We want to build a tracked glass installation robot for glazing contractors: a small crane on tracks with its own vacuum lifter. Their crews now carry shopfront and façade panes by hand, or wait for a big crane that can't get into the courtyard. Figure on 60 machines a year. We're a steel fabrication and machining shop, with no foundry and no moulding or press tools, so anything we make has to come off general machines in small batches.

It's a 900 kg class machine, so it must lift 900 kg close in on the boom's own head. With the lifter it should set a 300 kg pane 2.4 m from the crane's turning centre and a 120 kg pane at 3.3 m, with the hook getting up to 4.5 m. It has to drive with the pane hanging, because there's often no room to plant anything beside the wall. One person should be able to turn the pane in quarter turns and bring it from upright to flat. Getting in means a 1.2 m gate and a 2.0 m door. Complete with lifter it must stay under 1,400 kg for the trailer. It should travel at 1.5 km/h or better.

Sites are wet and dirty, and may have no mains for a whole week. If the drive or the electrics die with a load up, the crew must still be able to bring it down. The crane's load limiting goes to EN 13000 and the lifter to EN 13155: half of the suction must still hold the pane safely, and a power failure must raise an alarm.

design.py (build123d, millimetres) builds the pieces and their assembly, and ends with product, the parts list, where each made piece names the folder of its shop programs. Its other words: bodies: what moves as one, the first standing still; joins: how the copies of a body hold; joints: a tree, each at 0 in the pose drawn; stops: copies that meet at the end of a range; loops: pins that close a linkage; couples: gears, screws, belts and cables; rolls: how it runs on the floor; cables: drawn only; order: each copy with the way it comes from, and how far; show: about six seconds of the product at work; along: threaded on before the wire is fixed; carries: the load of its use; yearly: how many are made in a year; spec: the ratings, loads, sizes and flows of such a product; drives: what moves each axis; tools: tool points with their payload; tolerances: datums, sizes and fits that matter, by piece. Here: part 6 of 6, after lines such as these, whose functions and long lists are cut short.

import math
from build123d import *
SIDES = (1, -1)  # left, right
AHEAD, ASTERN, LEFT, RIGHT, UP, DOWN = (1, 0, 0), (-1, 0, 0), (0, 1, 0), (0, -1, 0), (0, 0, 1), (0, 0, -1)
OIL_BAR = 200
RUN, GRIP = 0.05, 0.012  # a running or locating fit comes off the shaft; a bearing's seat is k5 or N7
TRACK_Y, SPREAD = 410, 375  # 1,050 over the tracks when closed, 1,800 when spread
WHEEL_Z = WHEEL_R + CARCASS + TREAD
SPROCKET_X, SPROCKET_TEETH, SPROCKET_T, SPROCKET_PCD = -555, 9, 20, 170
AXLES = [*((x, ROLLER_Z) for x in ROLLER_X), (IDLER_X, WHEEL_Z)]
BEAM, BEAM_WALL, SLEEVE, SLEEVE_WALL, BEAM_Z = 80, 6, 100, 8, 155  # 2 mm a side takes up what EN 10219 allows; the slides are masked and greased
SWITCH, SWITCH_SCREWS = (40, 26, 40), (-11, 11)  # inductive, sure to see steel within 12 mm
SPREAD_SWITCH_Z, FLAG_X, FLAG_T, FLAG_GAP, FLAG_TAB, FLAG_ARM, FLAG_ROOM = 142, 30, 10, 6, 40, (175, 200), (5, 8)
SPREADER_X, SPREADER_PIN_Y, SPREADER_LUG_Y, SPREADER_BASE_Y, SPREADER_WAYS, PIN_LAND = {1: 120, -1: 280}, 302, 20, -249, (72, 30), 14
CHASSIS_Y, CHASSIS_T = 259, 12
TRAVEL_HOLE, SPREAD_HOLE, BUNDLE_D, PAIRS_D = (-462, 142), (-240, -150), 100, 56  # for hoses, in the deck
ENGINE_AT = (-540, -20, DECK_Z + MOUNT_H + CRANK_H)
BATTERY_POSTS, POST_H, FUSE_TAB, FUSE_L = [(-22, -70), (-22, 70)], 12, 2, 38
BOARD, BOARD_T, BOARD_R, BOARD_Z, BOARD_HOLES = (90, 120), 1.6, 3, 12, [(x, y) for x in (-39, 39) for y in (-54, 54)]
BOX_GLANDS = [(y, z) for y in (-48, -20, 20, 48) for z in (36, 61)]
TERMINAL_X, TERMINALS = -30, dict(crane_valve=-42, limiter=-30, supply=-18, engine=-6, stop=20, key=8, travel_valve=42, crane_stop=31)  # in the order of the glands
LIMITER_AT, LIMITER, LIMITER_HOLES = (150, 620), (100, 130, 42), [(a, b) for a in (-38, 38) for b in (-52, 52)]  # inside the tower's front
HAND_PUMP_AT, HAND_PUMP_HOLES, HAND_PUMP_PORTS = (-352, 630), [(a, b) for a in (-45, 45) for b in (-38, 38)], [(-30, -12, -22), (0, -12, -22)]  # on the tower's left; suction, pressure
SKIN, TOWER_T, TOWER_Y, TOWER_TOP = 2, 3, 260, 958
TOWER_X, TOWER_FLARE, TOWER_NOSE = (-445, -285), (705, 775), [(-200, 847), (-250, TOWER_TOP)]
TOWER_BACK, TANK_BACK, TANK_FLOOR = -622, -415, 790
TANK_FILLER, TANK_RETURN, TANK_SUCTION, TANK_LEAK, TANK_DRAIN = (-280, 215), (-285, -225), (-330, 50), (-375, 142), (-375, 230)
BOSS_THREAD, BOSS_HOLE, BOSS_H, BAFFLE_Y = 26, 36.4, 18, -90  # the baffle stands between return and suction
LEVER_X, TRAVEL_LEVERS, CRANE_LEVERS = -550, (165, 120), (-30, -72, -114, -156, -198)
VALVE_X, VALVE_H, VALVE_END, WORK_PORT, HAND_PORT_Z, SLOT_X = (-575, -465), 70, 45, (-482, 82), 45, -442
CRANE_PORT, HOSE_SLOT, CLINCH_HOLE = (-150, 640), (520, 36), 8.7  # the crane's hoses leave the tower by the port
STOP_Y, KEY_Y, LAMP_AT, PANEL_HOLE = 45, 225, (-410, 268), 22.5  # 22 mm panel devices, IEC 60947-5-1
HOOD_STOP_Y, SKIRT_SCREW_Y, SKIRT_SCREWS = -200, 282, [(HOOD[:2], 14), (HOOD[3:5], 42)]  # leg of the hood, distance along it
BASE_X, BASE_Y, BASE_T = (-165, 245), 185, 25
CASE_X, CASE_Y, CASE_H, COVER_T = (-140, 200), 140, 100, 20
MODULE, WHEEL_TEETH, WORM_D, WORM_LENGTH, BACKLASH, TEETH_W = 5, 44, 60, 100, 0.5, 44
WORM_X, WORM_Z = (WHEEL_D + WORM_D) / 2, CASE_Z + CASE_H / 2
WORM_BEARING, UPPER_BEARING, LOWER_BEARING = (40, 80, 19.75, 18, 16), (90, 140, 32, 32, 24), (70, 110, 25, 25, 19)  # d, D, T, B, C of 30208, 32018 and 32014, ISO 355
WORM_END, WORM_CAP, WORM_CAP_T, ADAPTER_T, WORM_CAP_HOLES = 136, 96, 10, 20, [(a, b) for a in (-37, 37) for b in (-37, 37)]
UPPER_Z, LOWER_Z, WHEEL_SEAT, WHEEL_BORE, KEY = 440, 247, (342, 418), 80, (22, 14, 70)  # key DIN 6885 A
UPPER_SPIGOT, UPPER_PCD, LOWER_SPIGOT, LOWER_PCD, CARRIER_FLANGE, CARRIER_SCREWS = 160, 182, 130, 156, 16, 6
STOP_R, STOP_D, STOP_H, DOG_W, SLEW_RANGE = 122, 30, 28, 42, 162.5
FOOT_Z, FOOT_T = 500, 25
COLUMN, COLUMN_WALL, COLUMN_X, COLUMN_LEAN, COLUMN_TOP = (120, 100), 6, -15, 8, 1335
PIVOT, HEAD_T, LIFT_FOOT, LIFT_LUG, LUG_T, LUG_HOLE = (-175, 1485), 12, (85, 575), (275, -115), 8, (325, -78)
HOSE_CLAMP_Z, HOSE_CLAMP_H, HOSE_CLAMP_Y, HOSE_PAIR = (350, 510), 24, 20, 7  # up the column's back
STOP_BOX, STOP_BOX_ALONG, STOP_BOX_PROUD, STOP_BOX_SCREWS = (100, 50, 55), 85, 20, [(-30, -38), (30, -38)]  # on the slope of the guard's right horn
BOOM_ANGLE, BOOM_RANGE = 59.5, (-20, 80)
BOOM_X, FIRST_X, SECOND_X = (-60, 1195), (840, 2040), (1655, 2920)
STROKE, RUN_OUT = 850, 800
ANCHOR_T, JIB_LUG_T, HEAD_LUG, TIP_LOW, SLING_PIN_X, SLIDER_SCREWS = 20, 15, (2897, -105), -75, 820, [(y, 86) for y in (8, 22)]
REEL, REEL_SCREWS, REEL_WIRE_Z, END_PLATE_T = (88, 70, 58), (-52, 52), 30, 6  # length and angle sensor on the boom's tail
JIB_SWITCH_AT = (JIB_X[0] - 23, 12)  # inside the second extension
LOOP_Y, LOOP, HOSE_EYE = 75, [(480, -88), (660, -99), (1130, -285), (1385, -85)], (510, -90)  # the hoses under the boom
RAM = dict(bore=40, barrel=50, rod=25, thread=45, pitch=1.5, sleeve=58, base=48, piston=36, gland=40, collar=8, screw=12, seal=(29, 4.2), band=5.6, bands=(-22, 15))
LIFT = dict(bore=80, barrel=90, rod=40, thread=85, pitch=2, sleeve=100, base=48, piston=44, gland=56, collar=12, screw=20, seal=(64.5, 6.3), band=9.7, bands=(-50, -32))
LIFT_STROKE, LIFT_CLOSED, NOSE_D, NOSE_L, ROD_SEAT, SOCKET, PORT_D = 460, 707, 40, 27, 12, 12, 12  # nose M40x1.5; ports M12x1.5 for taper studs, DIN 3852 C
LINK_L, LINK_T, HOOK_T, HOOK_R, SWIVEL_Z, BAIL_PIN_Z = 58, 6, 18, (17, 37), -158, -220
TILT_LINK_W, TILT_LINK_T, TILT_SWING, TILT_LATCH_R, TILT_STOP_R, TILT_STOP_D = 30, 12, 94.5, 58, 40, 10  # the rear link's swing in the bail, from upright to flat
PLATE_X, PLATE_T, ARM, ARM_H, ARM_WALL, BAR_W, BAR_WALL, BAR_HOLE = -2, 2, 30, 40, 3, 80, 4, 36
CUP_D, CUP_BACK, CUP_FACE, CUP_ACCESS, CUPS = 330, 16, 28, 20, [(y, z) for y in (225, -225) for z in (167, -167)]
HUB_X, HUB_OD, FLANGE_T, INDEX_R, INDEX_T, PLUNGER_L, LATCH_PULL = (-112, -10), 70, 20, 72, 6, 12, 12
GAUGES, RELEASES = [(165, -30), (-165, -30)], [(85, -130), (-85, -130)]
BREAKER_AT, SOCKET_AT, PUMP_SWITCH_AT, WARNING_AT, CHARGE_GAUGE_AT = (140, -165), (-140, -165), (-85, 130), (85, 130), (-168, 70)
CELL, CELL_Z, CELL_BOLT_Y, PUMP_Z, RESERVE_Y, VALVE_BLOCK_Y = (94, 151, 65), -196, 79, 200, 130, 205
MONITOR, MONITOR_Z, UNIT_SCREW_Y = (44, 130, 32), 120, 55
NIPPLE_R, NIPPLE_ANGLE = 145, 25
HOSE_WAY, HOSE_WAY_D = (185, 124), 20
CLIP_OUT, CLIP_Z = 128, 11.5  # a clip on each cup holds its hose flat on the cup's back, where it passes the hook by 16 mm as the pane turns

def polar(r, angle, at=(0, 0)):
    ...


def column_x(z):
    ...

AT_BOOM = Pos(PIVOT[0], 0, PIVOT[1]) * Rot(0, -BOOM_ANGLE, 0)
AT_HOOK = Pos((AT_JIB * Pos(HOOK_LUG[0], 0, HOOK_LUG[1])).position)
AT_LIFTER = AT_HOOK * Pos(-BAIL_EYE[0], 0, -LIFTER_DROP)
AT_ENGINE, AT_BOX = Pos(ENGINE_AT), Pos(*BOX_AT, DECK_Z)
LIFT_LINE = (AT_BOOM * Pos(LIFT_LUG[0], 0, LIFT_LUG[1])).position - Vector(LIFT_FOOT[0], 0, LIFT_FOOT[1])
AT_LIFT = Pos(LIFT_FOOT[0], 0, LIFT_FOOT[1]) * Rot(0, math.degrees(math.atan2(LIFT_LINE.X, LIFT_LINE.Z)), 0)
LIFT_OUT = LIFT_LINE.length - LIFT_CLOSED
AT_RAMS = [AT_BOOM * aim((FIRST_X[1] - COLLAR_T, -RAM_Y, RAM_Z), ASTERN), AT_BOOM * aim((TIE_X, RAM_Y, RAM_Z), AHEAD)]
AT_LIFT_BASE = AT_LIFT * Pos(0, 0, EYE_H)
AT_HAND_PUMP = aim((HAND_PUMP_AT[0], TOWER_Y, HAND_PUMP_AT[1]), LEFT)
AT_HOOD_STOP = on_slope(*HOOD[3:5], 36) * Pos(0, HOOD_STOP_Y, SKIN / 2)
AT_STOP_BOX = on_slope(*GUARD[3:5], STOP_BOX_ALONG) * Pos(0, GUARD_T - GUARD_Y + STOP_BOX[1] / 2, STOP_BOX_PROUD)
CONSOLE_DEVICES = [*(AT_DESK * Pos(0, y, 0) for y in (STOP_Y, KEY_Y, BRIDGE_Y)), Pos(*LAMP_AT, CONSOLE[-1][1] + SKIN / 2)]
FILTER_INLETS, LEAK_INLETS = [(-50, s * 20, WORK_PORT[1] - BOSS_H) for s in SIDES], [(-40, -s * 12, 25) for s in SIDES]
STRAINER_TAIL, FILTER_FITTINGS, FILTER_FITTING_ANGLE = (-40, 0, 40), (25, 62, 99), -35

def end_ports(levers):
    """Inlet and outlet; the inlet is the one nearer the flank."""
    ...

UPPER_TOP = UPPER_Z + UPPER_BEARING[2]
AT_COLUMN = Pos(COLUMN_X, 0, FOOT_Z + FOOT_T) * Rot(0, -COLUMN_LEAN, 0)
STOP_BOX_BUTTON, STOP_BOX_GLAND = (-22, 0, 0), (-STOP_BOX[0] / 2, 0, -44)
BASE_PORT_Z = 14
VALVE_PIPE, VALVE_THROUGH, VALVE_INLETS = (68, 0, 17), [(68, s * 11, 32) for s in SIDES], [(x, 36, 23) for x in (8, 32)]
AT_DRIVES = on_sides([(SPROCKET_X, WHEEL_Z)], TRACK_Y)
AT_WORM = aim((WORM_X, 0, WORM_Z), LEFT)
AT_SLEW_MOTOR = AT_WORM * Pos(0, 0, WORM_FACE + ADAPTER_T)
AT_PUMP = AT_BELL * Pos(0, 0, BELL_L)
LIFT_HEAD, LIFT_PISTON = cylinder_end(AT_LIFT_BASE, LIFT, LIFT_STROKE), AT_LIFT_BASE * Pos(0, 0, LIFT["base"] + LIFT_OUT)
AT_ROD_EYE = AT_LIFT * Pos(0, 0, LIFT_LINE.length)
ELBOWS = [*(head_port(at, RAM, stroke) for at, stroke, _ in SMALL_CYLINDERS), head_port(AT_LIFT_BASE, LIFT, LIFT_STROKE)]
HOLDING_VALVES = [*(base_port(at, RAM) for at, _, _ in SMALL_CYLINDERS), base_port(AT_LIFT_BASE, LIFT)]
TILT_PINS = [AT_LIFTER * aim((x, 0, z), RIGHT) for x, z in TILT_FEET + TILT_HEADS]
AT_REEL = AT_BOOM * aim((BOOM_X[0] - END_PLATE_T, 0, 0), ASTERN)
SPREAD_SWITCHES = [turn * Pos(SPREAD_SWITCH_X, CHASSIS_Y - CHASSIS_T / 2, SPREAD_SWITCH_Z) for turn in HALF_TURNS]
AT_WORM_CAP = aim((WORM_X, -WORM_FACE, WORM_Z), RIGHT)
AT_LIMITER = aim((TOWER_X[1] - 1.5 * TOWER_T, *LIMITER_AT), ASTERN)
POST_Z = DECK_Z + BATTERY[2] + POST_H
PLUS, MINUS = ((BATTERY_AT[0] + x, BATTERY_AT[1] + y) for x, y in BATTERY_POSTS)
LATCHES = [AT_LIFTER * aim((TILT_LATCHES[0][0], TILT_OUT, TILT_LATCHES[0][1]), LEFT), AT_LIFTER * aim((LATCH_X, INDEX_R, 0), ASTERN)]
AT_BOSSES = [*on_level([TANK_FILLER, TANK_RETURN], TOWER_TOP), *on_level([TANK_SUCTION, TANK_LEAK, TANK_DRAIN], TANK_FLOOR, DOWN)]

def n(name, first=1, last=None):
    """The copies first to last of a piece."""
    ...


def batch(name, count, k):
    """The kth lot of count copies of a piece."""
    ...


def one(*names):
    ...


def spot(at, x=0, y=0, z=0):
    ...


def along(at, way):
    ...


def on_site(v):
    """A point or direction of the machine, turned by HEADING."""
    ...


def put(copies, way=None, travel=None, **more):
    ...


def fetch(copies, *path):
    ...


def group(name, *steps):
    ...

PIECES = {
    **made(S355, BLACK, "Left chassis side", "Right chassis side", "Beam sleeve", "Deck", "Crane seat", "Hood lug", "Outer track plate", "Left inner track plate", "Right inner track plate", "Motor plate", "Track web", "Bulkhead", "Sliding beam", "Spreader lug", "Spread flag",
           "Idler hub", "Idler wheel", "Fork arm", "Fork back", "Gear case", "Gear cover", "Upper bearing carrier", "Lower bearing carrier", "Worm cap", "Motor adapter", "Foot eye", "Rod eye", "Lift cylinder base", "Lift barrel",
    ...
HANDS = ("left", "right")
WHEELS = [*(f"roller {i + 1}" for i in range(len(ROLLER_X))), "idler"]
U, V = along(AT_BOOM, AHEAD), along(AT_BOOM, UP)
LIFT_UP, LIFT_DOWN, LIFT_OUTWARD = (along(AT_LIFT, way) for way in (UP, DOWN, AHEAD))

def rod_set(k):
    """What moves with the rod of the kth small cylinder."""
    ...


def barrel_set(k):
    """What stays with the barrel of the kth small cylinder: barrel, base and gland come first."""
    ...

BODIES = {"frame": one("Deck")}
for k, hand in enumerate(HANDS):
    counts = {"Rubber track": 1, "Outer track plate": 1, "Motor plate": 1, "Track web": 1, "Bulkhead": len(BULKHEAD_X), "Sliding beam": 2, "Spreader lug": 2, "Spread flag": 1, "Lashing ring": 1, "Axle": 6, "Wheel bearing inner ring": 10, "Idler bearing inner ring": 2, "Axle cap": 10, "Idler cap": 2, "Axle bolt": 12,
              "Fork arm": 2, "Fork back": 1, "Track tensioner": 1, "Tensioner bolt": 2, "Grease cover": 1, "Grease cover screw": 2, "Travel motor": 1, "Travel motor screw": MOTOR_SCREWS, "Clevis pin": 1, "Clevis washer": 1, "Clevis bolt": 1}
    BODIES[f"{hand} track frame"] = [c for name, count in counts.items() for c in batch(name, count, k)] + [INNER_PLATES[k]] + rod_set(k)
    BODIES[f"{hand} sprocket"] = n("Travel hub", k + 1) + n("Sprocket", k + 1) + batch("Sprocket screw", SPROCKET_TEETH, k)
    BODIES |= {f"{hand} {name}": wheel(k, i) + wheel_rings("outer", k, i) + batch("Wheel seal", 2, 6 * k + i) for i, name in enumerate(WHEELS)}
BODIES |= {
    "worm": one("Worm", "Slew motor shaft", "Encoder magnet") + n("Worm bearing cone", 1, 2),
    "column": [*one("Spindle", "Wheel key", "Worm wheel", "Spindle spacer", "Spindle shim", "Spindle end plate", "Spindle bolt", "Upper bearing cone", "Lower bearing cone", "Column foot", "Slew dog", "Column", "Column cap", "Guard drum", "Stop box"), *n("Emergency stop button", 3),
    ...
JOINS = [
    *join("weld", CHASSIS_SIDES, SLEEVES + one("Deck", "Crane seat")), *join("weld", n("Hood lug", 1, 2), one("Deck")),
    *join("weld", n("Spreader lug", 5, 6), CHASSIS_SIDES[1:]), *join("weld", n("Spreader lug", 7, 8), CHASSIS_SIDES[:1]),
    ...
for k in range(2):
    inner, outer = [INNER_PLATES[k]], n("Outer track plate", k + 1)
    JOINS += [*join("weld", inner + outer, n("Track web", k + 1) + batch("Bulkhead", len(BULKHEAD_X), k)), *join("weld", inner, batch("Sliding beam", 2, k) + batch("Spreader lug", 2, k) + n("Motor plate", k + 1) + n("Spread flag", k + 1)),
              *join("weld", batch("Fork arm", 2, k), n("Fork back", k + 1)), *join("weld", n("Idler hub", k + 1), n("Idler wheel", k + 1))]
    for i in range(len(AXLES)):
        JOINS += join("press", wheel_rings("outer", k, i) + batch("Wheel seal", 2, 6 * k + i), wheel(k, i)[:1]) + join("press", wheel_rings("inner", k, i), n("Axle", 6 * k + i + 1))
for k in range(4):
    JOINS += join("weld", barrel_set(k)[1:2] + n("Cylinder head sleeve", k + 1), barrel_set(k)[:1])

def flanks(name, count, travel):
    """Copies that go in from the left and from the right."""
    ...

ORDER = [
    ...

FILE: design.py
    put(one("Starter battery"), LEFT, 500), put(n("Battery rod", 1, 2), UP, 520), put(n("Battery nut", 3, 4), DOWN, 330), put(one("Battery clamp"), UP, 520), put(n("Battery nut", 1, 2) + one("Battery fuse"), UP, 520), put(n("Terminal screw", 1, 2), UP, 520), put(["@control box"], UP, 520), put(n("Box screw", 1, 2), UP, 520),
    put(["@valve tower"], UP, 520), *(fetch(batch("Tower bolt", 2, k), (0, 0, 20), (0, 260 * s, 0)) for k, s in enumerate(SIDES)),
    put(["@hood"], ASTERN, 850), *flanks("Hood screw", 3, 260), put(n("Hood grommet", 1, 4), in_place="opened"), put(["@console"], UP, 250), *flanks("Console screw", 2, 260), put(n("Travel lever", 1, 2) + n("Crane lever", 1, 5), UP, 520),
    group("crane base", put(["@slewing gear"]), put(n("Hose clamp", 1, 2), along(AT_COLUMN, ASTERN), 220), put(n("Hose clamp screw", 1, 4), along(AT_COLUMN, ASTERN), 220)),
    put(["@crane base"], UP, 1250), put(n("Base bolt", 1, 6), UP, 1300),
    put(n("Counterweight", 1, 2), UP, 1300), put(n("Counterweight bolt", 1, 4), DOWN, 230), put(n("Counterweight bolt", 5), LEFT, 130), put(n("Counterweight bolt", 6), RIGHT, 130), fetch(one("Step"), (0, 0, 35), (-420, 0, 0)), put(n("Step screw", 1, 4), UP, 1200),
    put(["@lift cylinder"], AHEAD, 950), put(n("Long pin", 2), RIGHT, 600), put(n("Pin washer", 2), LEFT, 480), put(n("Pin bolt", 2), LEFT, 500),
    put(["@boom"], V, 400), put(n("Long pin", 1) + one("Short pin"), RIGHT, 600), put(n("Pin washer", 1) + n("Pin washer", 3), LEFT, 480), put(n("Pin bolt", 1) + n("Pin bolt", 3), LEFT, 500),
    put(n("Grease nipple", 1, 3), RIGHT, 480), fetch(["@guard"], (-100, 0, 0), (0, 0, 120), (-1100, 0, 0)), fetch(n("Guard spacer", 1, 8), (420, 0, 0)), *flanks("Guard screw", 4, 480),
    group("stop box", put(one("Stop box")), put(n("Emergency stop button", 3), along(AT_STOP_BOX, UP), 40)), put(["@stop box"], along(AT_STOP_BOX, UP), 1100), put(n("Stop box screw", 1, 2), RIGHT, 480),
    put(["@jib with pin"], U, 300), put(n("Clevis pin", 5), RIGHT, 600), put(n("Clevis washer", 5), LEFT, 520), put(n("Clevis bolt", 5), LEFT, 520),
    group("hook", put(one("Swivel eye", "Hook")), put(n("Link spacer", 2), LEFT, 50), put(n("Hook link", 1), LEFT, 50), put(n("Hook link", 2), RIGHT, 50), put(n("Link bolt", 2), RIGHT, 80), put(n("Link nut", 2), LEFT, 50)),
    put(n("Link spacer", 1), LEFT, 520), put(["@hook"], DOWN, 80), put(n("Link bolt", 1), RIGHT, 600), put(n("Link nut", 1), LEFT, 520),
    put(one("Bail sleeve"), LEFT, 520), put(["@lifter"], DOWN, 300), put(one("Bail screw"), RIGHT, 600), put(one("Bail nut"), LEFT, 520),
]


def hinge(name, on, moves, at, axis, **more):
    return {"name": name, "type": "hinge", "on": on, "moves": moves, "at": on_site(at), "axis": on_site(axis), **more}


def slide(name, on, moves, at, axis, low, high, **more):
    return {**hinge(name, on, moves, at, axis, **more), "type": "slide", "range": [round(low, 2), round(high, 2)]}


JOINTS = [
    *(slide(f"{hand} spread", "frame", f"{hand} track frame", (SPREADER_X[s], s * CHASSIS_Y, BEAM_Z), (0, s, 0), 0, SPREAD) for hand, s in zip(HANDS, SIDES)),
    *(hinge(f"{hand} travel", f"{hand} track frame", f"{hand} sprocket", (SPROCKET_X, s * TRACK_Y, WHEEL_Z), LEFT) for hand, s in zip(HANDS, SIDES)),
    *(hinge(f"{hand} {name}", f"{hand} track frame", f"{hand} {name}", (x, s * TRACK_Y, z), LEFT) for hand, s in zip(HANDS, SIDES) for name, (x, z) in zip(WHEELS, AXLES)),
    hinge("slew", "frame", "column", (0, 0, FOOT_Z), UP, range=[-SLEW_RANGE, SLEW_RANGE]),
    hinge("worm", "frame", "worm", spot(AT_WORM), LEFT),
    hinge("lift cylinder", "column", "lift barrel", spot(AT_LIFT), RIGHT, range=[-4, 4]),
    slide("lift stroke", "lift barrel", "lift rod", spot(LIFT_HEAD), LIFT_UP, -LIFT_OUT, LIFT_STROKE - LIFT_OUT),
    hinge("lift", "column", "boom", spot(AT_BOOM), RIGHT, range=[a - BOOM_ANGLE for a in BOOM_RANGE]),
    slide("first extension", "boom", "first extension", spot(AT_BOOM, BOOM_X[1]), U, -RUN_OUT, STROKE - RUN_OUT),
    slide("second extension", "first extension", "second extension", spot(AT_BOOM, FIRST_X[1]), U, -RUN_OUT, STROKE - RUN_OUT),
    hinge("hook swing", "second extension", "hook links", spot(AT_HOOK), RIGHT, slack=True),
    hinge("eye swing", "hook links", "swivel eye", spot(AT_HOOK, z=-LINK_L), RIGHT, slack=True),
    hinge("hook swivel", "swivel eye", "hook", spot(AT_HOOK, z=SWIVEL_Z), UP, holds_by="hand"),
    hinge("bail swing", "hook", "bail", spot(AT_HOOK, z=BAIL_PIN_Z), RIGHT, slack=True),
    # The bail swings in the hook as the links unfold. The tilt latches upright and flat, the turn at every quarter.
    hinge("pane tilt", "bail", "rear links", spot(TILT_PINS[3]), RIGHT, range=[0, TILT_SWING], after={"tilt latch": LATCH_PULL}, holds_by=["Index plunger pin-1", "Bail-1"]),
    hinge("front links", "bail", "front links", spot(TILT_PINS[2]), RIGHT, range=[0, 83]),
    hinge("hub swing", "rear links", "lifter hub", spot(TILT_PINS[1]), RIGHT, range=[-115, 0]),
    slide("tilt latch", "rear links", "tilt latch", spot(LATCHES[0]), LEFT, 0, LATCH_PULL),
    slide("turn latch", "lifter hub", "turn latch", spot(LATCHES[1]), ASTERN, 0, LATCH_PULL),
    hinge("pane turn", "lifter hub", "cup frame", spot(AT_LIFTER), AHEAD, after={"turn latch": LATCH_PULL}, holds_by=["Index plunger pin-2", "Index ring-1"]),
]


def push(c):
    return round(OIL_BAR / 10 * math.pi * c["bore"] ** 2 / 4, -2)


# The tracks run at 2 km/h, and shift down to 0.9 km/h for their full torque; the top speed is listed with that torque
# One lever feeds both extensions, and the less loaded one runs first; they are listed as two drives
# The brake of a cylinder is its holding valve, and that of the slewing gear its worm, backed by the slew motor's sprung brake
DRIVES = [
    *({"joint": f"{hand} travel", "by": n("Travel motor", k + 1) + n("Travel hub", k + 1), "rated": 600, "peak": 780, "speed": 300, "brake": True} for k, hand in enumerate(HANDS)),
    *({"joint": joint, "by": barrel_set(k)[:1] + rod_set(k)[-1:], "rated": 0.9 * push(RAM), "peak": push(RAM), "speed": speed, "brake": True}
      for k, (joint, speed) in enumerate((("left spread", 35), ("right spread", 35), ("first extension", 75), ("second extension", 75)))),
    {"joint": "slew", "by": one("Slew motor", "Slew motor shaft"), "rated": 1500, "peak": 2200, "speed": 9, "brake": True},
    {"joint": "lift stroke", "by": one("Lift barrel", "Lift rod"), "rated": 0.95 * push(LIFT), "peak": push(LIFT), "speed": 18, "brake": True},
]


def lead(d, finish, *legs):
    """A hose or cable through corners; each leg is a body and its corners, and a leg on no body is a bight that hangs free."""
    bodies, spots = zip(*((body, Vector(p)) for body, *points in legs for p in points))
    ways = [(b - a).normalized() for a, b in zip(spots, spots[1:])]
    needs = [0, *(math.tan(math.radians(a.get_angle(b)) / 2) for a, b in zip(ways, ways[1:])), 0]
    fits = [0.98 * (b - a).length / max(p + q, 1e-6) for a, b, p, q in zip(spots, spots[1:], needs, needs[1:])]
    stations, last = [(bodies[0], spots[0], ways[0])], bodies[0]
    for k in range(1, len(spots) - 1):
        reach = needs[k] * min(fits[k - 1], fits[k], 6 * d if bodies[k] else math.inf)
        last = bodies[k] or last
        stations += [(last, spots[k] - ways[k - 1] * reach, ways[k - 1]), (bodies[k] or bodies[k + 1] or last, spots[k] + ways[k] * reach, ways[k])]
    stations.append((bodies[-1], spots[-1], ways[-1]))
    return {"d": d, "finish": finish, "through": [[body, on_site(at), on_site(way)] for body, at, way in stations]}


def within(at, *points):
    return [spot(at, *p) for p in points]


def from_valve(y):
    """Out of a port of the valve banks, and down through the slot behind the tank."""
    return [(WORK_PORT[0], y, PORT_Z), (SLOT_X, y, PORT_Z)]


def from_tower(k, e):
    """The upper or lower hose of the kth crane lever, as far as the tower's front."""
    y, lane, z = CRANE_LEVERS[k] + 10 * e, CRANE_PORT[0] + 14 * (2 - k), CRANE_PORT[1] + 7 * e
    return [*from_valve(y), (SLOT_X, y, 870), (SLOT_X + 7 * e, lane, 740), (SLOT_X + 7 * e, lane, z), (SPREAD_HOLE[0] + 7 * e, lane, z)]


def into_box(name, shift=0):
    """From behind its gland to its terminal on the board."""
    y, z = BOX_GLANDS[list(TERMINALS).index(name)]
    return within(AT_BOX, (z - 172, y + shift, z), (TERMINAL_X, y + shift, z), (TERMINAL_X, TERMINALS[name] + shift, BOARD_Z + BOARD_T))


def down_to_box(name, y):
    """From the slot behind the tank, over the bell housing, to the box."""
    x, gland, _ = into_box(name)[0]
    return [(SLOT_X, y, 780), (x, gland, 640), *into_box(name)]


def from_limiter(k):
    """The kth lead out of the limiter's flank, along the tower's front and out through the crane port, under the hoses."""
    y, z = CRANE_PORT[0] + 7 * (2 - k), CRANE_PORT[1] - 28
    return [spot(AT_LIMITER, z - LIMITER_AT[1], -LIMITER[1] / 2, 12 + 6 * k), (TOWER_X[1] - 17 - 6 * k, y, z), (SPREAD_HOLE[0], y, z)]


def up_the_column(y):
    """A lead beside the telescope's hoses, on the right."""
    return [(None, (-215, -265, 385), (-145, -180, 385), (-145, -80, 620)), ("column", *within(AT_COLUMN, *((-COLUMN[0] / 2 - 4, y, z) for z in (270, 570))))]


def telescope_hose(e):
    """Up the column's back, round the pivot on the left, and in a loop under the boom to the cylinders."""
    y, inlet = LOOP_Y + 7 * e, VALVE_INLETS[e < 0]
    return lead(10, HOSE, ("frame", *from_tower(4, e)), (None, (-205, -255, 400 + 7 * e), (-135, -170, 400 + 7 * e), (-135, -70 + 7 * e, 620)),
                ("column", *within(AT_COLUMN, *((-COLUMN[0] / 2 - HOSE_CLAMP_H / 2, HOSE_PAIR * e, z) for z in (270, 570))), (column_x(1170) - 72, y, 1170), (-125, y, 1260), (-115, y, 1380)), (None, (PIVOT_BIGHT[0], y, PIVOT_BIGHT[1])),
                ("boom", *within(AT_BOOM, (220, y, -25), *((u, y, v) for u, v in LOOP[:2]))), (None, spot(AT_BOOM, LOOP[2][0], y, LOOP[2][1])),
                ("first extension", spot(AT_BOOM, LOOP[3][0], y, LOOP[3][1]), *within(HOLDING_VALVES[3], (320, y, inlet[2]), (inlet[0], y, inlet[2]), inlet)))


HOSE, SLEEVE_CLOTH, PIPE, WIRE, AIR = "black rubber", "black fabric", "zinc steel", "black plastic", "#2f7fc4 plastic"
PORT_Z, SUCTION_Z, LEAK_X, RETURN_X = TOWER_TOP + WORK_PORT[1], TANK_FLOOR - BOSS_H - 60, -478, (-400, -418)
TRACK_BIGHTS = [(280, [(-400, -120, 280)], 240), (210, [(-400, -60, 180), (-770, -60, 200), (-770, 150, 200)], 120)]  # slack for the spread: height at the start, corners, height at the end
SLEW_BIGHT = [(-195, -215, 425), (30, -215, 425)]  # slack for the whole turn
PIVOT_BIGHT, SENSOR_BIGHT = (-175, 1660), [(-330, -42, 1345), (-330, -42, 1465)]  # slack for the whole lift: the hoses' beside the boom's left flank, the sensor lead's inside the guard's drum
(TRAVEL_IN, TRAVEL_OUT), (CRANE_IN, CRANE_OUT) = end_ports(TRAVEL_LEVERS), end_ports(CRANE_LEVERS)

# Oil, 200 bar: the pump's large section (15 L/min) feeds the travel bank, the small one (5.5 L/min) the crane bank, whose levers are slew, right spread, left spread, lift and telescope.
# Both return through the filter, beyond the baffle; the track motors' cases drain to the tank by hoses of their own.
# If engine, fuse, limiter or a sensor fails, the hand pump feeds the crane bank past its open dump valve, and the levers bring the load down: boom in first (26 strokes an extension), then lower.
CABLES = [
    lead(13, HOSE, ("frame", *within(AT_BOSSES[2], *((x, 0, STRAINER_TAIL[2] + BOSS_H) for x in (STRAINER_TAIL[0], -82))), (-412, TANK_SUCTION[1], 645), *within(AT_HAND_PUMP, (*HAND_PUMP_PORTS[0][:2], -130), HAND_PUMP_PORTS[0]))),
    lead(8, HOSE, ("frame", *within(AT_HAND_PUMP, HAND_PUMP_PORTS[1], (*HAND_PUMP_PORTS[1][:2], -110)), (-364, 120, 690), (-388, 80, 690), (-388, -212, 690), (-462, -212, 715),
                   *((x, CRANE_IN, z) for x, z in ((SLOT_X - 11, 850), (SLOT_X - 11, TOWER_TOP + HAND_PORT_Z), (WORK_PORT[0], TOWER_TOP + HAND_PORT_Z))))),
    lead(28, HOSE, ("frame", (*TANK_SUCTION, SUCTION_Z), (*TANK_SUCTION, SUCTION_Z - 40), *within(AT_PUMP, (70, -48, 45), (30, -48, 45)))),
    lead(13, HOSE, ("frame", *within(AT_PUMP, (0, 54, 38), (0, 100, 38)), (-400, -120, 600), (-400, TRAVEL_IN, 600), (SLOT_X, TRAVEL_IN, 740), *from_valve(TRAVEL_IN)[::-1])),
    lead(13, HOSE, ("frame", *within(AT_PUMP, (0, 54, 92), (0, ENGINE_AT[1] - CRANE_IN, 92)), (SLOT_X, CRANE_IN, 740), *from_valve(CRANE_IN)[::-1])),
    *(lead(13, HOSE, ("frame", (WORK_PORT[0], y, PORT_Z), (lane, y, PORT_Z), (lane, TANK_RETURN[1] + side, PORT_Z), spot(AT_BOSSES[1], x, side, z + BOSS_H)))
      for y, lane, (x, side, z) in zip((TRAVEL_OUT, CRANE_OUT), RETURN_X, FILTER_INLETS)),
    *(lead(12, HOSE, ("frame", *from_valve(y + 10 * e), (SLOT_X, y + 10 * e, high + 8 * e)), (None, *((x, side, z + 8 * e) for x, side, z in bight), (SPROCKET_X - 22 * e, -120 * s, low)), (f"{hand} track frame", *within(at, (25, -22 * e * s, -300), (25, -22 * e * s, -201))))
      for hand, s, y, at, (high, bight, low) in zip(HANDS, SIDES, TRAVEL_LEVERS, AT_DRIVES, TRACK_BIGHTS) for e in SIDES),

    *(lead(8, HOSE, ("frame", *within(AT_BOSSES[3], (x, y, z + BOSS_H), (LEAK_X - TANK_LEAK[0], y, z + BOSS_H)), (LEAK_X, TANK_LEAK[1] - y, high + 20)), (None, *((a, b, c + 20) for a, b, c in bight), (SPROCKET_X, -120 * s, low + 19)),
           (f"{hand} track frame", *within(at, (44, 0, -300), (44, 0, -201)))) for hand, s, (x, y, z), at, (high, bight, low) in zip(HANDS, SIDES, LEAK_INLETS, AT_DRIVES, TRACK_BIGHTS)),
    *(lead(10, HOSE, ("frame", *from_tower(0, e), (*from_tower(0, e)[-1][:2], 430 + 7 * e), (SPREAD_HOLE[0] + 7 * e, 230, 430 + 7 * e), (60, 230, 510 + 10 * e), *within(AT_SLEW_MOTOR, (130 + 10 * e, 19 * e, 70), (61, 19 * e, 70))))
      for e in SIDES),
    *(lead(10, HOSE, ("frame", *from_tower(1, e), (*from_tower(1, e)[-1][:2], 245 + 7 * e), *within(HOLDING_VALVES[1], (364, y, 65 + 7 * e), (170, y, z), (x, y, z)))) for e, (x, y, z) in zip(SIDES, VALVE_THROUGH)),
    *(lead(10, HOSE, ("frame", *from_tower(2, e), (*from_tower(2, e)[-1][:2], 245 + 7 * e), (-90, CRANE_PORT[0], 245 + 7 * e), *within(HOLDING_VALVES[0], (x, y + 60, z), (x, y, z)))) for e, (x, y, z) in zip(SIDES, VALVE_INLETS)),
    *(lead(10, HOSE, ("frame", *from_tower(3, e)), (None, *((a, b, c + 7 * e) for a, b, c in SLEW_BIGHT)), ("column", *within(HOLDING_VALVES[4], (x, y + 60, z - 170), (x, y + 60, z), (x, y, z)))) for e, (x, y, z) in zip(SIDES, VALVE_INLETS[::-1])),
    lead(32, SLEEVE_CLOTH, ("frame", (SPREAD_HOLE[0], -164, 600)), (None, *SLEW_BIGHT), ("column", spot(HOLDING_VALVES[4], 20, 96, -147))),
    *(telescope_hose(e) for e in SIDES),
    lead(38, SLEEVE_CLOTH, ("boom", *within(AT_BOOM, *((u, LOOP_Y, v) for u, v in LOOP[:2]))), (None, spot(AT_BOOM, LOOP[2][0], LOOP_Y, LOOP[2][1])), ("first extension", spot(AT_BOOM, LOOP[3][0], LOOP_Y, LOOP[3][1]))),
    *(lead(8, PIPE, (body, spot(valve, *VALVE_PIPE), spot(elbow, 28, 0, 13))) for body, valve, elbow in zip(("frame", "frame", "first extension", "first extension", "lift barrel"), HOLDING_VALVES, ELBOWS)),
    *(lead(8, PIPE, ("first extension", *within(HOLDING_VALVES[3], (x, y, z), (x + 120, y, z)), *within(HOLDING_VALVES[2], (x + 120, -y, z), (x, -y, z)))) for x, y, z in VALVE_THROUGH),
]
# Machine, 12 V from the 18 Ah battery, charged with 10 A by the engine: the starter takes 100 A by its own two leads; all else, 4.6 A at work and 8.6 A while starting, passes a 30 A fuse on the post and the relay board's 15 A fuse.
#   supply: battery to board. key: 12 V out, run and start back. stop: the NC contacts of the console's and the hood's buttons, and crane stop: that of the guard's, all in series with run.
#   engine: start solenoid 4 A from the key; the first stop relay earths the ignition when it drops. The second stop relay feeds the limiter and the third relay: 4.5 A of its 10.
#   crane valve: dump solenoid 1.7 A, through the third relay, which the limiter holds in. travel valve: dump solenoid 1.7 A, from the limiter's own output.
#   limiter: 2.8 A with that output, its sensors and the lamp (0.25 A). It reads the lift pressures, the boom's length and angle, the jib switch (by the reel's wire), the slew encoder, the two spread switches,
#   its own level, and, by one cable from the crane bank, the five spools' switches and the bridging key.
# The limiter dumps the crane's oil for as long as a lever asks for a forbidden move, or a sensor is unsound. At the limit it forbids luffing down, running out and slewing toward a weaker sector;
# luffing up, drawing in and slewing back stay free. A load on the drawn-in boom is set down by holding the bridging key, which allows luffing down to 110% of the chart. Under load the tracks are not drawn in.
# Its load chart, in kg on the hook at 1.1, 1.9, 2.7 and 3.7 m from the slewing axis; on the jib it allows 350 at most. At every radius and boom length, with the driver on the step or off it,
# 4.5 degrees of tipping angle are left, and the machine still stands with 1.25 times the load (ISO 4305):
#   900, 500, 350 and 220 up to 110 degrees from ahead with both tracks right out, and up to 25 degrees at any width;
#   450, 230, 140 and 90 from 25 to 110 degrees if either track is not right out, and 600 at 1.1 m while the boom is drawn right in.
# Beyond 110 degrees are the console and the driver: there it lets the crane slew only empty, without jib and lifter, drawn in and at 60 degrees or more, and does not let it luff down or run out.
# It dumps the travel oil unless 7 degrees of tipping angle are left on the slope that its level shows: on level ground the whole chart is carried ahead, and two thirds of it at the side.
# The track brakes are sprung on and lifted by the oil; holding valves, the worm and the slew motor's sprung brake keep the crane where it is when the oil is dumped.
CABLES += [
    lead(8, "red plastic", ("frame", (*PLUS, POST_Z + FUSE_TAB + 5), (*PLUS, 565), (-505, PLUS[1], 598), (-505, -132, 598), *within(AT_ENGINE, (25, -112, 45), (-45, -112, 45)))),
    lead(8, WIRE, ("frame", (*MINUS, POST_Z + 5), (*MINUS, 550), (-490, MINUS[1], 550), *within(AT_ENGINE, (50, 105, -73), (0, 105, -73)))),
    *(lead(4, finish, ("frame", (x - start, y, POST_Z - 2), (-430, y, POST_Z - 2), (-430, y, 420), (into_box("supply")[0][0], y, 390 + shift), *into_box("supply", shift)))
      for (x, y), start, finish, shift in ((PLUS, FUSE_L, "red plastic", 2), (MINUS, 7, WIRE, -2))),
    lead(5, WIRE, ("frame", *within(AT_ENGINE, (0, -80, -63), (50, -80, -63)), *into_box("engine"))),
    *(lead(5, WIRE, ("frame", *within(at, (0, 0, -26), (0, 0, -55)), (SLOT_X, y, 1070), *down_to_box(name, y))) for at, name, y in zip(CONSOLE_DEVICES, ("stop", "key"), (STOP_Y, KEY_Y))),
    lead(4, WIRE, ("frame", *within(CONSOLE_DEVICES[2], (0, 0, -26), (0, 0, -50)), *((VALVE_X[0] - 26, min(CRANE_LEVERS) - 8, TOWER_TOP + z) for z in (85, 48)))),
    lead(5, WIRE, ("frame", *within(CONSOLE_DEVICES[0], (0, 6, -26), (0, 6, -55)), (SLOT_X, STOP_Y + 10, 1070), (SLOT_X, STOP_Y + 10, 900), (-520, HOOD_STOP_Y, 850), *within(AT_HOOD_STOP, (0, 0, -55), (0, 0, -26)))),
    lead(5, WIRE, ("frame", *into_box("crane_stop")[::-1], (into_box("crane_stop")[0][0], CRANE_PORT[0] + 21, CRANE_PORT[1] - 28), (SPREAD_HOLE[0], CRANE_PORT[0] + 21, CRANE_PORT[1] - 28)), *up_the_column(-40),
         ("column", (column_x(1170) - 72, -LOOP_Y, 1170), (-125, -93, 1260), (-115, -93, 1380), *within(AT_STOP_BOX, (-STOP_BOX[0], 0, STOP_BOX_GLAND[2]), STOP_BOX_GLAND, *((STOP_BOX_BUTTON[0], 0, z) for z in (STOP_BOX_GLAND[2], -26))))),
    *(lead(5, WIRE, ("frame", (VALVE_X[0] + 10, y, TOWER_TOP + 45), (-600, y, TOWER_TOP + 45), (-600, 1.18 * y, TOWER_TOP + 45), (SLOT_X, lane, TOWER_TOP + 45), *down_to_box(name, lane)))
      for name, y, lane in (("travel_valve", TRAVEL_IN, 238), ("crane_valve", CRANE_IN, -250))),
    lead(6, WIRE, ("frame", spot(AT_LIMITER, -40, -LIMITER[1] / 2, 20), (TOWER_X[1] - 25, into_box("limiter")[0][1], LIMITER_AT[1] - 40), (*into_box("limiter")[0][:2], LIMITER_AT[1] - 40), *into_box("limiter"))),
    lead(5, WIRE, ("frame", *within(CONSOLE_DEVICES[3], (0, 0, -26), (0, 0, -55)), (SLOT_X, 250, 1070), (SLOT_X, 250, 655), *within(AT_LIMITER, (35, 35, 90), (35, 35, LIMITER[2])))),
    lead(7, WIRE, ("frame", *((x, y, TOWER_TOP + 34) for x, y in ((VALVE_X[0] - 26, max(CRANE_LEVERS) + 15), (VALVE_X[0] - 26, 30), (SLOT_X, 30))), (SLOT_X, 30, 655), *within(AT_LIMITER, (35, -45, 90), (35, -45, LIMITER[2])))),
    lead(5, WIRE, ("frame", *from_limiter(0), (-215, CRANE_PORT[0] + 14, 560), (-215, -245, 345), (WORM_X, -245, 345), *within(AT_WORM_CAP, (0, 0, 70), (0, 0, WORM_CAP_T + 20)))),
    lead(5, WIRE, ("frame", *from_limiter(1)), (None, *((a, b, c - 16) for a, b, c in SLEW_BIGHT)), ("column", spot(HOLDING_VALVES[4], 2, 96, -150)),
         ("lift barrel", *within(HOLDING_VALVES[4], (2, 96, 30), (10, 40, 68), (28, 0, 72), (28, 0, 55)))),
    lead(5, WIRE, ("frame", *from_limiter(2)), *up_the_column(-34), ("column", spot(AT_COLUMN, -COLUMN[0] / 2 - 4, -40, 740)), (None, *SENSOR_BIGHT), ("boom", *within(AT_REEL, (0, -42, 50), (0, -REEL[1] / 2, 20)))),
    *(lead(5, WIRE, ("frame", *from_limiter(3 + k), (*from_limiter(3 + k)[-1][:2], BEAM_Z + 60), (-190, s * (CHASSIS_Y - 19), BEAM_Z + 60), *within(at, *((x, -SWITCH[1] / 2, z) for x, z in ((-55, BEAM_Z + 60 - SPREAD_SWITCH_Z), (-55, 0), (-SWITCH[0] / 2, 0))))))
      for k, (s, at) in enumerate(zip(SIDES, SPREAD_SWITCHES))),
    lead(3, WIRE, ("boom", spot(AT_REEL, REEL_WIRE_Z)), ("second extension", spot(AT_BOOM, JIB_SWITCH_AT[0] - SWITCH[0] / 2, 0, REEL_WIRE_Z))),  # paid out by the reel
]
# Lifter, 12 V from its own 7 Ah battery, through the 15 A breaker to the charging socket, whose terminals feed the rest by cables of two or three cores of 1 mm2, which that breaker protects.
#   The pump switch feeds the battery gauge and the monitor, and with either vacuum switch runs the pump (4 A), from when a circuit falls to 0.75 bar of vacuum until both hold 0.8.
#   The monitor senses each circuit by a tube of its own, and alone feeds the lamp: green while both hold 0.72 bar or more, and nothing is lifted without it. Red and the buzzer tell that a circuit has fallen below that,
#   or that the 12 V is low, tripped or switched off while a cup holds; for this the monitor has its own 9 V battery, which it tests at each start.
#   The two release buttons, in series, open both release valves (0.5 A each). Each circuit holds two diagonal cups, which at a friction of 0.5 bear twice the pane for as long as the lamp is green, as EN 13155 asks.
AT_PLATE = AT_LIFTER * Pos(PLATE_X, 0, 0)
for corners in ([(-62, BREAKER_AT[0] - 10, BREAKER_AT[1]), (-62, 110, BREAKER_AT[1]), *((-30, 95 * s, CELL_Z + 56) for s in SIDES), (-62, -110, SOCKET_AT[1]), (-62, SOCKET_AT[0] + 10, SOCKET_AT[1])],
                [(-62, *polar(10, 32, SOCKET_AT)), (-62, *polar(-10, 32, RELEASES[1]))],
                [(-62, RELEASES[1][0] + 10, RELEASES[1][1]), (-62, RELEASES[0][0] - 10, RELEASES[0][1])],
                [(-69, *polar(10, 79, SOCKET_AT)), (-69, *polar(-10, 79, PUMP_SWITCH_AT))],
                [(-54, *PUMP_SWITCH_AT), (-30, *PUMP_SWITCH_AT), (-30, -60, PUMP_Z - 25)],
                [(-69, *polar(-10, 36, PUMP_SWITCH_AT)), (-69, *polar(10, 36, CHARGE_GAUGE_AT))],
                [(-54, PUMP_SWITCH_AT[0] - 6, PUMP_SWITCH_AT[1] - 3), (-14, PUMP_SWITCH_AT[0] - 6, PUMP_SWITCH_AT[1] - 3), (-14, -MONITOR[1] / 2, PUMP_SWITCH_AT[1] - 3)],
                [(-54, *WARNING_AT), (-14, *WARNING_AT), (-14, MONITOR[1] / 2, WARNING_AT[1])]):
    CABLES.append(lead(6, WIRE, ("cup frame", *within(AT_PLATE, *corners))))
for s in SIDES:
    tank, valve, (way_y, way_z), clip_x, cup_x = s * RESERVE_Y, s * VALVE_BLOCK_Y, HOSE_WAY, PLATE_T + ARM + CLIP_Z, PLATE_T + ARM + CUP_BACK - 1
    loop = [(clip_x, way_y, way_z), (clip_x, 430, way_z), (cup_x, 485, 210), *((cup_x, *polar(r, NIPPLE_ANGLE, CUPS[0])) for r in (NIPPLE_R + 80, NIPPLE_R))]  # stiff tube 6x4, with slack for the ball seat
    CABLES += [lead(d, finish, ("cup frame", *within(AT_PLATE, *corners))) for d, finish, corners in (
        (6, AIR, [(-70, 37 + 35 * s, PUMP_Z), (-70, 110 * s, PUMP_Z), (-70, valve + 10 * s, 100), (-13, valve + 10 * s, 75), (-13, valve + 10 * s, 45)]),
        (6, AIR, [(-22, valve - 20 * s, 0), (-22, tank + 26 * s, 0)]),
        (4, AIR, [(-24, s * MONITOR[1] / 2, MONITOR_Z - 3), (-24, tank - 10 * s, MONITOR_Z - 3), (-24, tank - 10 * s, 100)]),
        (4, AIR, [(-54, s * GAUGES[0][0], GAUGES[0][1]), (-13, s * GAUGES[0][0], GAUGES[0][1]), (-13, valve - 20 * s, GAUGES[0][1])]),
        *((6, AIR, [(x, tank, 100 * e), (x, tank, way_z * e), (x, s * e * way_y, way_z * e), *((a, s * e * b, e * c) for a, b, c in loop)]) for e, x in ((1, -36), (-1, 8 * s - 36))),
        (4, "red plastic" if s > 0 else WIRE, [(-50, 50 * s, CELL_Z + 53), (-50, 50 * s, -112), (-40, s * BREAKER_AT[0], -112), (-40, s * BREAKER_AT[0], BREAKER_AT[1]), (-54, s * BREAKER_AT[0], BREAKER_AT[1])]),
        (6, WIRE, [(-60, s * (RELEASES[0][0] + 10), RELEASES[0][1]), (-60, valve, -75), (-13, valve, -75), (-13, valve, -45)]),
        (6, WIRE, [(-65, valve, 44), (-65, valve, 80), (-32, 110 * s, PUMP_Z), (-32, 75 * s - 5, PUMP_Z)]))]


def lift_length(angle):
    """Between the lift cylinder's pins, with the boom at this angle."""
    return math.dist(LIFT_FOOT, polar(LIFT_LUG[1], angle + 90, polar(LIFT_LUG[0], angle, PIVOT)))


STOWED = {"first extension": -RUN_OUT, "second extension": -RUN_OUT}
SHOW = [
    {"move": {**STOWED, "left spread": SPREAD, "right spread": SPREAD}, "seconds": 1.1},
    {"move": {"lift stroke": lift_length(BOOM_ANGLE - 50) - LIFT_LINE.length, "hook swing": 50, "slew": -85, "roll": -500}, "seconds": 1.4},
    {"move": {"lift stroke": 0, "hook swing": 0, "slew": 0, "roll": 0, "turn latch": LATCH_PULL}, "seconds": 1.5},
    {"move": {"first extension": 0, "second extension": 0, "pane turn": 90}, "seconds": 1.3},
    {"move": {"turn latch": 0, "hook swivel": 20, "roll": 150}, "seconds": 0.7},
]


def fits(*features, datum=(0, 0, 0)):
    """Round faces that are held closer than the general tolerance: diameter, z and band. The first is the second datum."""
    points = [{"at": [0, 0, z], "d": d, "size": band, "position": 0.05, "ra": 0.8} for d, z, band in features]
    return {"general": "ISO 2768-mK", "datums": [list(datum), [0, features[0][0] / 2, features[0][1]]], "features": points}


TOLERANCES = {
    "Base plate": fits((LOWER_SPIGOT, BASE_T / 2, "H7"), datum=(100, 0, BASE_T)),
    "Gear cover": fits((UPPER_SPIGOT, COVER_T / 2, "H7"), datum=(150, 0, 0)),
    "Upper bearing carrier": fits((UPPER_SPIGOT - RUN, -10, "js6"), (UPPER_BEARING[1] - GRIP, 10, "JS6"), datum=(UPPER_PCD / 2, 0, 0)),
    "Lower bearing carrier": fits((LOWER_SPIGOT - RUN, 10, "js6"), (LOWER_BEARING[1] - GRIP, -45, "JS6"), datum=(0, LOWER_PCD / 2, 0)),
    "Spindle": fits((UPPER_BEARING[0] + GRIP, UPPER_Z + 15, "js6"), (LOWER_BEARING[0] + GRIP, LOWER_Z + 15, "js6"), datum=(50, 0, UPPER_TOP)),
    "together": [["Gear case", "Gear cover"], ["Gear case", "Base plate"]],
}

product = {
    "name": "Tracked glazing robot, 900 kg class",
    "yearly": 60,
    "pieces": PIECES,
    "bodies": BODIES,
    "joins": JOINS,
    "joints": JOINTS,
    "drives": DRIVES,
    "stops": [{"joint": "pane tilt", "at": at, "between": [f"Tilt stop pin-{k + 1}", "Rear tilt link-1"]} for k, at in enumerate((0, TILT_SWING))],
    "loops": [{"between": ["lift rod", "boom"], "at": on_site(spot(AT_ROD_EYE)), "axis": on_site(LEFT)}, {"between": ["front links", "lifter hub"], "at": on_site(spot(TILT_PINS[0])), "axis": on_site(LEFT)}],
    "couples": [{"follows": "worm", "drive": "slew", "ratio": -WHEEL_TEETH, "between": one("Worm", "Worm wheel")},
                *({"follows": f"{hand} idler", "drive": f"{hand} travel", "between": n("Idler wheel", k + 1) + n("Sprocket", k + 1), "belt": f"Rubber track-{k + 1}"} for k, hand in enumerate(HANDS))],
    "rolls": {"along": on_site(AHEAD), "wheels": [[f"{hand} travel", f"Sprocket-{k + 1}"] for k, hand in enumerate(HANDS)]},
    "tools": [{"on": "Head lug-1", "at": on_site(spot(AT_BOOM, HEAD_LUG[0], 0, HEAD_LUG[1] - 15)), "payload_kg": 900}],  # at the boom's head; the load chart allows it to a radius of 1.1 m only
    "carries": [{"on": n("Suction cup", 1, 4), "newtons": 2950}],  # the lifter's rating, a pane of 300 kg
    "cables": CABLES,
    "order": ORDER,
    "show": SHOW,
    "tolerances": TOLERANCES,
    "spec": {"grams": 1250000, "volts": 12,  # 1,200 kg and 50 kg for the lifter
             "flows": [{"of": "oil", "bar": OIL_BAR, "bore": 3, "in": on_site(spot(at, c["barrel"] / 2 - 10.5, 0, BASE_PORT_Z)), "out": on_site(spot(at, 0, 0, c["base"] + 100))} for at, c in ((AT_LIFT_BASE, LIFT), (AT_RAMS[0], RAM))]},
}
